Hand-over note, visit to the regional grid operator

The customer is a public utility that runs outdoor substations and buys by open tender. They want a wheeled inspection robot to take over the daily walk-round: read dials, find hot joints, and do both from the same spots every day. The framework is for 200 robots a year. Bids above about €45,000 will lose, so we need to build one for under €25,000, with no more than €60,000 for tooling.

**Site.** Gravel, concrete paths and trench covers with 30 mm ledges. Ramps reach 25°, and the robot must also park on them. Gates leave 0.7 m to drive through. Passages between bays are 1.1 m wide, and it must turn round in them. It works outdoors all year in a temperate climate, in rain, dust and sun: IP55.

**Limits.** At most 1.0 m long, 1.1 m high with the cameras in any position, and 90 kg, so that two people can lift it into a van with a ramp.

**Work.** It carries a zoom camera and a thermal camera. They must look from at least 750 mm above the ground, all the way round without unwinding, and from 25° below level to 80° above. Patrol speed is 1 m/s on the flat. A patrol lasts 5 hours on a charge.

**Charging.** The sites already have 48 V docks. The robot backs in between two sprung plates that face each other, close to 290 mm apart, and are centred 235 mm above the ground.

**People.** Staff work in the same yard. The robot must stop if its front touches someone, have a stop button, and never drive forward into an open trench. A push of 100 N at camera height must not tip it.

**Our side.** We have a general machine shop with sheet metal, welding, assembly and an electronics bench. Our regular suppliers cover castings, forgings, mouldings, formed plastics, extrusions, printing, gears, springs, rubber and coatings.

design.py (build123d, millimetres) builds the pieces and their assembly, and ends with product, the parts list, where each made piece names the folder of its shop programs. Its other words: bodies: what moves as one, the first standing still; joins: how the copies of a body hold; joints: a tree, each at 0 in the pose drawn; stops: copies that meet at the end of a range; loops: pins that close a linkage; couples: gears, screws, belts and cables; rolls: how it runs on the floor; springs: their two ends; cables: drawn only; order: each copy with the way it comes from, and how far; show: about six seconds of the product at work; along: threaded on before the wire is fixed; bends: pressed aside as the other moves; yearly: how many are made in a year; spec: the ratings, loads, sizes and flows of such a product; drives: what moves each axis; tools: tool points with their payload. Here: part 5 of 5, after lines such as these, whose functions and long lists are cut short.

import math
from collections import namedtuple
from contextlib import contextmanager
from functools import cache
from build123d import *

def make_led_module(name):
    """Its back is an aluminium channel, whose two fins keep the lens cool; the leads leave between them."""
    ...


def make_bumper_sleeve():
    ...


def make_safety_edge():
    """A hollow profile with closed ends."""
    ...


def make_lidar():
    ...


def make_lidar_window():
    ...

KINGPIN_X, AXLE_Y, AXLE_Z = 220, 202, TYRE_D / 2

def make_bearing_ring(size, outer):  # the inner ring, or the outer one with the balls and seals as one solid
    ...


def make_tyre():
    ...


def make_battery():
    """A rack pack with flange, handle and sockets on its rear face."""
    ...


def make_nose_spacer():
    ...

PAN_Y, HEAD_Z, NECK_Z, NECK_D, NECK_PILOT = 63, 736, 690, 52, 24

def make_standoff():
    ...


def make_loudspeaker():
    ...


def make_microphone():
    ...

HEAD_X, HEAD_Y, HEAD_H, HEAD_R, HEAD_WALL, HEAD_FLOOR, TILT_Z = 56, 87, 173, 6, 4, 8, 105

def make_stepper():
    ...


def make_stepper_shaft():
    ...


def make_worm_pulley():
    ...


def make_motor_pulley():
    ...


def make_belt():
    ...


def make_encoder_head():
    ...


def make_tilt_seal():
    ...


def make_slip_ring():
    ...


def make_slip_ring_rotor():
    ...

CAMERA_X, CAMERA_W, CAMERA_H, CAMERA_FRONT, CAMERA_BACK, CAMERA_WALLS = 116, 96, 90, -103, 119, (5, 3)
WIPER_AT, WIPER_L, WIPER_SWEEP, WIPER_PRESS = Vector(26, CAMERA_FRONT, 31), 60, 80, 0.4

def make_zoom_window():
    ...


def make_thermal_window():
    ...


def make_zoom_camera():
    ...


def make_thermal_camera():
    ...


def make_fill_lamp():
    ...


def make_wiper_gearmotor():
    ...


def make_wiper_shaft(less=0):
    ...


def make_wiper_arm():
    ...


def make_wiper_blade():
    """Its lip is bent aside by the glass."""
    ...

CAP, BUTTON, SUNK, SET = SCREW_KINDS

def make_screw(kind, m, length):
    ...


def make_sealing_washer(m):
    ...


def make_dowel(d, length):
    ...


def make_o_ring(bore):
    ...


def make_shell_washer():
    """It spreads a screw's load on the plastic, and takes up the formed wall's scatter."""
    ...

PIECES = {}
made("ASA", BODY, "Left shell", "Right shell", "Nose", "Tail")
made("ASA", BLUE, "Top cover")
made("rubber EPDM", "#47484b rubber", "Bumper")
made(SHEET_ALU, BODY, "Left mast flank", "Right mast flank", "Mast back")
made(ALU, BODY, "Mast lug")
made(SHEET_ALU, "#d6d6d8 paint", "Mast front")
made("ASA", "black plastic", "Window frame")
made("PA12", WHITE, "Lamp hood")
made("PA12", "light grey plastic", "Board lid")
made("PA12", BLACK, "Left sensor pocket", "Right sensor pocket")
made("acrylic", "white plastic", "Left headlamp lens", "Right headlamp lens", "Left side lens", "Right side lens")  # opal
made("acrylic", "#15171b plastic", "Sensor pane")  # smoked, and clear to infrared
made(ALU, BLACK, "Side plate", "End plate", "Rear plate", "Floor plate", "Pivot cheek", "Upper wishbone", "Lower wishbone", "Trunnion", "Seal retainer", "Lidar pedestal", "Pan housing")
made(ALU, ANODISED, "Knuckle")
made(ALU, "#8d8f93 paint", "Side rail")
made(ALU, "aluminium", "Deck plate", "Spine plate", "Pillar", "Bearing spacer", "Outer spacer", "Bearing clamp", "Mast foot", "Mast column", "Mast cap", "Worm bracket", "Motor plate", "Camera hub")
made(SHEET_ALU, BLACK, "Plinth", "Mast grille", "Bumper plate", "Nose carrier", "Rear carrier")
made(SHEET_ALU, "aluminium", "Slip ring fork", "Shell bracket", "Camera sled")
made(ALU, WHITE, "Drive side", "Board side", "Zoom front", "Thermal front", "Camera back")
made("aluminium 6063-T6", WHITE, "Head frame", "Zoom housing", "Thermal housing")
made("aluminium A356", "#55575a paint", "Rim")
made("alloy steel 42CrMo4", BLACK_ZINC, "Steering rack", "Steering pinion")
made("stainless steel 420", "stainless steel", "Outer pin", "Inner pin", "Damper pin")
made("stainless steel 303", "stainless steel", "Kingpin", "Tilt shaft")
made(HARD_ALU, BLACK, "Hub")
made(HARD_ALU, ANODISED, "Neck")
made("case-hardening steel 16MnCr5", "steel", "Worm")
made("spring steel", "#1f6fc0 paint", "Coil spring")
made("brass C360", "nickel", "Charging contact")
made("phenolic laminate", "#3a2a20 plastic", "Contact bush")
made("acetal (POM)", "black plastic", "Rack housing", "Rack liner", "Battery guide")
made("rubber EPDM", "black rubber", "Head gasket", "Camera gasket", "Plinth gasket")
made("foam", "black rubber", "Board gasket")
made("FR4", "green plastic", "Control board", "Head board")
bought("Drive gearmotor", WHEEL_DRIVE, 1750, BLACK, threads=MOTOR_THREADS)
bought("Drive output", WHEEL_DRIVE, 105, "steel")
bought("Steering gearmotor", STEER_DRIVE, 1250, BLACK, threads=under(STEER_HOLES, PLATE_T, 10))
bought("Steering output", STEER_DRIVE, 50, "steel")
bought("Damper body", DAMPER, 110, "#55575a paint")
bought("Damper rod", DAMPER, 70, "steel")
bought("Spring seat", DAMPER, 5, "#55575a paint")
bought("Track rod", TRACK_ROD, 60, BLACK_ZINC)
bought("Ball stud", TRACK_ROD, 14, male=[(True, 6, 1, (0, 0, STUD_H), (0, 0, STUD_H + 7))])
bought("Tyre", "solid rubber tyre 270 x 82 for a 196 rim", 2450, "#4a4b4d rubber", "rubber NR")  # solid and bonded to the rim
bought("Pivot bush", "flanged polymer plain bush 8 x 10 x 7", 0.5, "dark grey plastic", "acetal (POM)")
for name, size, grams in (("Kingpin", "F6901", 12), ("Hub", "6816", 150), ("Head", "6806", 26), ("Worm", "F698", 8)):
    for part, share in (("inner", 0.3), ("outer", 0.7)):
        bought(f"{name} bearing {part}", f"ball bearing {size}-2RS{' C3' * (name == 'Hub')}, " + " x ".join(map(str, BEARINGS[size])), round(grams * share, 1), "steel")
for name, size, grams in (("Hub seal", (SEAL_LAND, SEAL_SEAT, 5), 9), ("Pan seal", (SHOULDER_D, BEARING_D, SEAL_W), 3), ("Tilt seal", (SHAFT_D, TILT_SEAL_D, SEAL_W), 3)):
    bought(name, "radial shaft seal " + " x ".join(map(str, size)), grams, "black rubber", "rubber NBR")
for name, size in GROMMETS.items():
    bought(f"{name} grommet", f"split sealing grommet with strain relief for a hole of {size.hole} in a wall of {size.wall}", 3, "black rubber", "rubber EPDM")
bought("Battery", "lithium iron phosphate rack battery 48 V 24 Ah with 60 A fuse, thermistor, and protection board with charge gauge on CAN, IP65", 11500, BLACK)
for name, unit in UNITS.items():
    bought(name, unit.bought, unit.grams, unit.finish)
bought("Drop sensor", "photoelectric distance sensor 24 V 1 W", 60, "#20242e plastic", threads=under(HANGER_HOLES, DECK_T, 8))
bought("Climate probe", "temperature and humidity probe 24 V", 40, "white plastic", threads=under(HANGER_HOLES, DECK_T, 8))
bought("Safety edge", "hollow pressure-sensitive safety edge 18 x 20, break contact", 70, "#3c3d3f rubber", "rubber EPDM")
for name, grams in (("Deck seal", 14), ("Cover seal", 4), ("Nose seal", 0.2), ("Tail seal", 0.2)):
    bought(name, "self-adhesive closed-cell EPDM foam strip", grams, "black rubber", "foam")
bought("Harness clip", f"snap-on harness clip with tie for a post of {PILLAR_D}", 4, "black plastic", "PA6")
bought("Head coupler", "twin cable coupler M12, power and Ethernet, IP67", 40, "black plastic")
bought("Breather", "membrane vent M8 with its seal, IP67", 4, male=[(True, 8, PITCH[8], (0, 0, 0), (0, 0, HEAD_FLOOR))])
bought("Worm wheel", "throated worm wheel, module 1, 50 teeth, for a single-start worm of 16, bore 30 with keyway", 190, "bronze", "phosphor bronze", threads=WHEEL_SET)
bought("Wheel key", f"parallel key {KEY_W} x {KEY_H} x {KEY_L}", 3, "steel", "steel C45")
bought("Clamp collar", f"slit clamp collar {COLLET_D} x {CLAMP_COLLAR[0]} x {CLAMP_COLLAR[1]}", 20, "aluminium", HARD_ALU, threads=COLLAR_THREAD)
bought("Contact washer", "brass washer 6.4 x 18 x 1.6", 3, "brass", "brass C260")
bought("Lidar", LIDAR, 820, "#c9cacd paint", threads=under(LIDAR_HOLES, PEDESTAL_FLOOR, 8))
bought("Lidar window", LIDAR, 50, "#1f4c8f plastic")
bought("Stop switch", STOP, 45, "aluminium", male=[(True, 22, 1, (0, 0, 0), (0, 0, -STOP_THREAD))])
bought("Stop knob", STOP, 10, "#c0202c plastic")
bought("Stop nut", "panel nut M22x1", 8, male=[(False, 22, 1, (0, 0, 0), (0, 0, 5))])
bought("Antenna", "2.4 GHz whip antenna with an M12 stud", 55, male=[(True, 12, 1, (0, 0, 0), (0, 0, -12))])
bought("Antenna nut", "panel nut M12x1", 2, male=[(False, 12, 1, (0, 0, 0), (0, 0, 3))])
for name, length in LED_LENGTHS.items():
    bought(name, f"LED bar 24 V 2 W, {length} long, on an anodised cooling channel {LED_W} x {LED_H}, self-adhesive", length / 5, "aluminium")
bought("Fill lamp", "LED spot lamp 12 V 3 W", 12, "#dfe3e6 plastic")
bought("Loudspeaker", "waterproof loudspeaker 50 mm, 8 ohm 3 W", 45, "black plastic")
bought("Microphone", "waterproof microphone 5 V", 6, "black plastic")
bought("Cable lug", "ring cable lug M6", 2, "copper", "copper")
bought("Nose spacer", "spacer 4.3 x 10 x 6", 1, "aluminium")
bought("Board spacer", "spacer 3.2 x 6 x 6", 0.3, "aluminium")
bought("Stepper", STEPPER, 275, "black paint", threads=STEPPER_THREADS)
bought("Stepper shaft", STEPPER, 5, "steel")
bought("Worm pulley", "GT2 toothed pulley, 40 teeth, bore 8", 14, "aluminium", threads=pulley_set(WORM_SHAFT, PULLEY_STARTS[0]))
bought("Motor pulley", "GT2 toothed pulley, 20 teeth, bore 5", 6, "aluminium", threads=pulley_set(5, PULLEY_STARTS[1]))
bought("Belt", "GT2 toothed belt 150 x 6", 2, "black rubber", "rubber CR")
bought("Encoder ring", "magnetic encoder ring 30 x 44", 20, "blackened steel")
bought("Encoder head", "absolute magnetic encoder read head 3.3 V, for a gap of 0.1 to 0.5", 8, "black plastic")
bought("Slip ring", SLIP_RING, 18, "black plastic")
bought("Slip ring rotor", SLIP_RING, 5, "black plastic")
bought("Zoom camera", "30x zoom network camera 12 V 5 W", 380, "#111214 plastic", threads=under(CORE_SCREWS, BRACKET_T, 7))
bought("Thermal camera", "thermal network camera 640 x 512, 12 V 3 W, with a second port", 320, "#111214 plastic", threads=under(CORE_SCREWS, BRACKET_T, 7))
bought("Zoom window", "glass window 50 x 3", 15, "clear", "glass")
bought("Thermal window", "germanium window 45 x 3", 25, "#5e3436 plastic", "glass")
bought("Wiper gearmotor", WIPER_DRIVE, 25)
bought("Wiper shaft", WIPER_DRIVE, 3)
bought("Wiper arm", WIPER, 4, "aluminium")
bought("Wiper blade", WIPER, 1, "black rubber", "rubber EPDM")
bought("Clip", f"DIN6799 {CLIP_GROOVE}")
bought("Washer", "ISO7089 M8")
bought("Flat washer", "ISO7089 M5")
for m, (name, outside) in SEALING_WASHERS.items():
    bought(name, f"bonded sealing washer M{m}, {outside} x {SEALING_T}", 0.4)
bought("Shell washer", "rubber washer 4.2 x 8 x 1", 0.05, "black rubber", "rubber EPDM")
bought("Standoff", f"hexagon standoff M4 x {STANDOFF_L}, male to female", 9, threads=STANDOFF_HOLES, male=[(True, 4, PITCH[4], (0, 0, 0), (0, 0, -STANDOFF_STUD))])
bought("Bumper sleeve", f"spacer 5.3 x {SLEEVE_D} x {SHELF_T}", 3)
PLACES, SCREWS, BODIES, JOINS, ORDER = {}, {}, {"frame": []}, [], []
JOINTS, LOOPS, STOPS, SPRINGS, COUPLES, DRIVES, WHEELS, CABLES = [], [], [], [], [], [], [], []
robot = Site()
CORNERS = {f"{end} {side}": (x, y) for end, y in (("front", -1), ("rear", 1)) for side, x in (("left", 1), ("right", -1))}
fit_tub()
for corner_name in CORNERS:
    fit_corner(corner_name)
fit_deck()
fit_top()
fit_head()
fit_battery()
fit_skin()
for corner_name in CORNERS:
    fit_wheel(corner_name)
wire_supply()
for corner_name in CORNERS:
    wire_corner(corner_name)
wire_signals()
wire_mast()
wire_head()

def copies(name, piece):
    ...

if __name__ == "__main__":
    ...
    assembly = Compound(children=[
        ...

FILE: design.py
        *copies("Slip ring", make_slip_ring()),  # Slip ring
        *copies("Slip ring rotor", make_slip_ring_rotor()),  # Slip ring rotor
        *copies("Encoder head", make_encoder_head()),  # Encoder head
        *copies("Worm bearing inner", make_bearing_ring("F698", outer=False)),  # Worm bearing inner
        *copies("Worm bearing outer", make_bearing_ring("F698", outer=True)),  # Worm bearing outer
        *copies("Stepper", make_stepper()),  # Stepper
        *copies("Stepper shaft", make_stepper_shaft()),  # Stepper shaft
        *copies("Worm pulley", make_worm_pulley()),  # Worm pulley
        *copies("Motor pulley", make_motor_pulley()),  # Motor pulley
        *copies("Belt", make_belt()),  # Belt
        *copies("Sealing washer", make_sealing_washer(5)),  # Sealing washer
        *copies("Small sealing washer", make_sealing_washer(4)),  # Small sealing washer
        *copies("Tilt seal", make_tilt_seal()),  # Tilt seal
        *copies("Thermal camera", make_thermal_camera()),  # Thermal camera
        *copies("Thermal window", make_thermal_window()),  # Thermal window
        *copies("Zoom camera", make_zoom_camera()),  # Zoom camera
        *copies("Zoom window", make_zoom_window()),  # Zoom window
        *copies("Wiper gearmotor", make_wiper_gearmotor()),  # Wiper gearmotor
        *copies("Wiper shaft", make_wiper_shaft()),  # Wiper shaft
        *copies("Wiper arm", make_wiper_arm()),  # Wiper arm
        *copies("Wiper blade", make_wiper_blade()),  # Wiper blade
        *copies("Fill lamp", make_fill_lamp()),  # Fill lamp
        *copies("Battery", make_battery()),  # Battery
        *copies("Standoff", make_standoff()),  # Standoff
        *copies("Loudspeaker", make_loudspeaker()),  # Loudspeaker
        *copies("Microphone", make_microphone()),  # Microphone
        *copies("Lidar", make_lidar()),  # Lidar
        *copies("Lidar window", make_lidar_window()),  # Lidar window
        *copies("LED module", make_led_module("LED module")),  # LED module
        *copies("Long LED module", make_led_module("Long LED module")),  # Long LED module
        *copies("Shell washer", make_shell_washer()),  # Shell washer
        *copies("Nose spacer", make_nose_spacer()),  # Nose spacer
        *copies("Safety edge", make_safety_edge()),  # Safety edge
        *copies("Bumper sleeve", make_bumper_sleeve()),  # Bumper sleeve
        *copies("Tyre", make_tyre()),  # Tyre
        *copies("Dowel 4x12", make_dowel(4, 12)),  # Dowel 4x12
        *copies("Dowel 4x16", make_dowel(4, 16)),  # Dowel 4x16
        *copies("Dowel 5x16", make_dowel(5, 16)),  # Dowel 5x16
        *copies("Dowel 5x32", make_dowel(5, 32)),  # Dowel 5x32
        *copies("Dowel 6x22", make_dowel(6, 22)),  # Dowel 6x22
        *copies("O-ring 26", make_o_ring(26)),  # O-ring 26
        *copies("O-ring 9", make_o_ring(9)),  # O-ring 9
        *copies("O-ring 98", make_o_ring(98)),  # O-ring 98
        *copies("Button screw M3x6", make_screw(BUTTON, 3, 6)),  # Button screw M3x6
        *copies("Button screw M4x10", make_screw(BUTTON, 4, 10)),  # Button screw M4x10
        *copies("Button screw M4x12", make_screw(BUTTON, 4, 12)),  # Button screw M4x12
        *copies("Button screw M4x14", make_screw(BUTTON, 4, 14)),  # Button screw M4x14
        *copies("Button screw M4x16", make_screw(BUTTON, 4, 16)),  # Button screw M4x16
        *copies("Button screw M4x8", make_screw(BUTTON, 4, 8)),  # Button screw M4x8
        *copies("Button screw M5x12", make_screw(BUTTON, 5, 12)),  # Button screw M5x12
        *copies("Button screw M5x16", make_screw(BUTTON, 5, 16)),  # Button screw M5x16
        *copies("Button screw M8x40", make_screw(BUTTON, 8, 40)),  # Button screw M8x40
        *copies("Cap screw M3x12", make_screw(CAP, 3, 12)),  # Cap screw M3x12
        *copies("Cap screw M3x6", make_screw(CAP, 3, 6)),  # Cap screw M3x6
        *copies("Cap screw M3x8", make_screw(CAP, 3, 8)),  # Cap screw M3x8
        *copies("Cap screw M4x10", make_screw(CAP, 4, 10)),  # Cap screw M4x10
        *copies("Cap screw M4x12", make_screw(CAP, 4, 12)),  # Cap screw M4x12
        *copies("Cap screw M4x14", make_screw(CAP, 4, 14)),  # Cap screw M4x14
        *copies("Cap screw M4x16", make_screw(CAP, 4, 16)),  # Cap screw M4x16
        *copies("Cap screw M4x20", make_screw(CAP, 4, 20)),  # Cap screw M4x20
        *copies("Cap screw M4x25", make_screw(CAP, 4, 25)),  # Cap screw M4x25
        *copies("Cap screw M4x8", make_screw(CAP, 4, 8)),  # Cap screw M4x8
        *copies("Cap screw M5x12", make_screw(CAP, 5, 12)),  # Cap screw M5x12
        *copies("Cap screw M5x16", make_screw(CAP, 5, 16)),  # Cap screw M5x16
        *copies("Cap screw M5x20", make_screw(CAP, 5, 20)),  # Cap screw M5x20
        *copies("Cap screw M5x35", make_screw(CAP, 5, 35)),  # Cap screw M5x35
        *copies("Cap screw M5x8", make_screw(CAP, 5, 8)),  # Cap screw M5x8
        *copies("Cap screw M6x12", make_screw(CAP, 6, 12)),  # Cap screw M6x12
        *copies("Cap screw M6x14", make_screw(CAP, 6, 14)),  # Cap screw M6x14
        *copies("Cap screw M6x20", make_screw(CAP, 6, 20)),  # Cap screw M6x20
        *copies("Set screw M3x4", make_screw(SET, 3, 4)),  # Set screw M3x4
        *copies("Set screw M3x5", make_screw(SET, 3, 5)),  # Set screw M3x5
        *copies("Set screw M4x8", make_screw(SET, 4, 8)),  # Set screw M4x8
        *copies("Set screw M5x5", make_screw(SET, 5, 5)),  # Set screw M5x5
        *copies("Sunk screw M4x10", make_screw(SUNK, 4, 10)),  # Sunk screw M4x10
        *copies("Sunk screw M4x12", make_screw(SUNK, 4, 12)),  # Sunk screw M4x12
        *copies("Sunk screw M4x16", make_screw(SUNK, 4, 16)),  # Sunk screw M4x16
        *copies("Sunk screw M4x20", make_screw(SUNK, 4, 20)),  # Sunk screw M4x20
        *copies("Sunk screw M5x16", make_screw(SUNK, 5, 16)),  # Sunk screw M5x16
        *copies("Sunk screw M5x20", make_screw(SUNK, 5, 20)),  # Sunk screw M5x20
    ])

SPIN_ANGLE = round(math.degrees(math.atan(AXLE_Y / KINGPIN_X)))


def chassis(lift=0, spin=0):
    return {joint: value for name, (x, y) in CORNERS.items() for joint, value in ((f"{name} suspension", lift * (name == "front left")), (f"{name} steering", x * y * spin))}


product = {
    "name": "Wheeled substation inspection robot",
    "yearly": 200,
    "pieces": PIECES, "bodies": BODIES, "joins": JOINS, "joints": JOINTS, "loops": LOOPS, "stops": STOPS, "springs": SPRINGS, "couples": COUPLES, "drives": DRIVES,
    "bends": [["Wiper blade-1", "Zoom front-1"], ["Wiper blade-1", "Zoom window-1"]],
    "rolls": {"along": [0, -1, 0], "wheels": WHEELS},
    "tools": [{"on": f"{kind} housing-1", "at": [side * CAMERA_X, PAN_Y + CAMERA_FRONT, HEAD_Z + TILT_Z], "payload_kg": 0.5} for kind, side in (("Thermal", 1), ("Zoom", -1))],
    "cables": CABLES,
    "order": ORDER,
    "show": [{"light": True, "move": {**chassis(lift=16), "roll": 500}, "seconds": 1.4},
             {"move": {**chassis(), "pan": 70, "tilt": 45}, "seconds": 1.2},
             {"move": {**chassis(), "pan": -120, "tilt": -20, "wiper": WIPER_SWEEP}, "seconds": 1.6},
             {"move": {**chassis(spin=SPIN_ANGLE), "pan": 0, "tilt": 60, "wiper": 0}, "seconds": 1.2},
             {"move": {**chassis(), "tilt": 0}, "seconds": 0.8}],
    "spec": {"grams": 80000, "size": [596, 852, 913], "volts": 48, "ip": 55, "run_hours": 5},
}
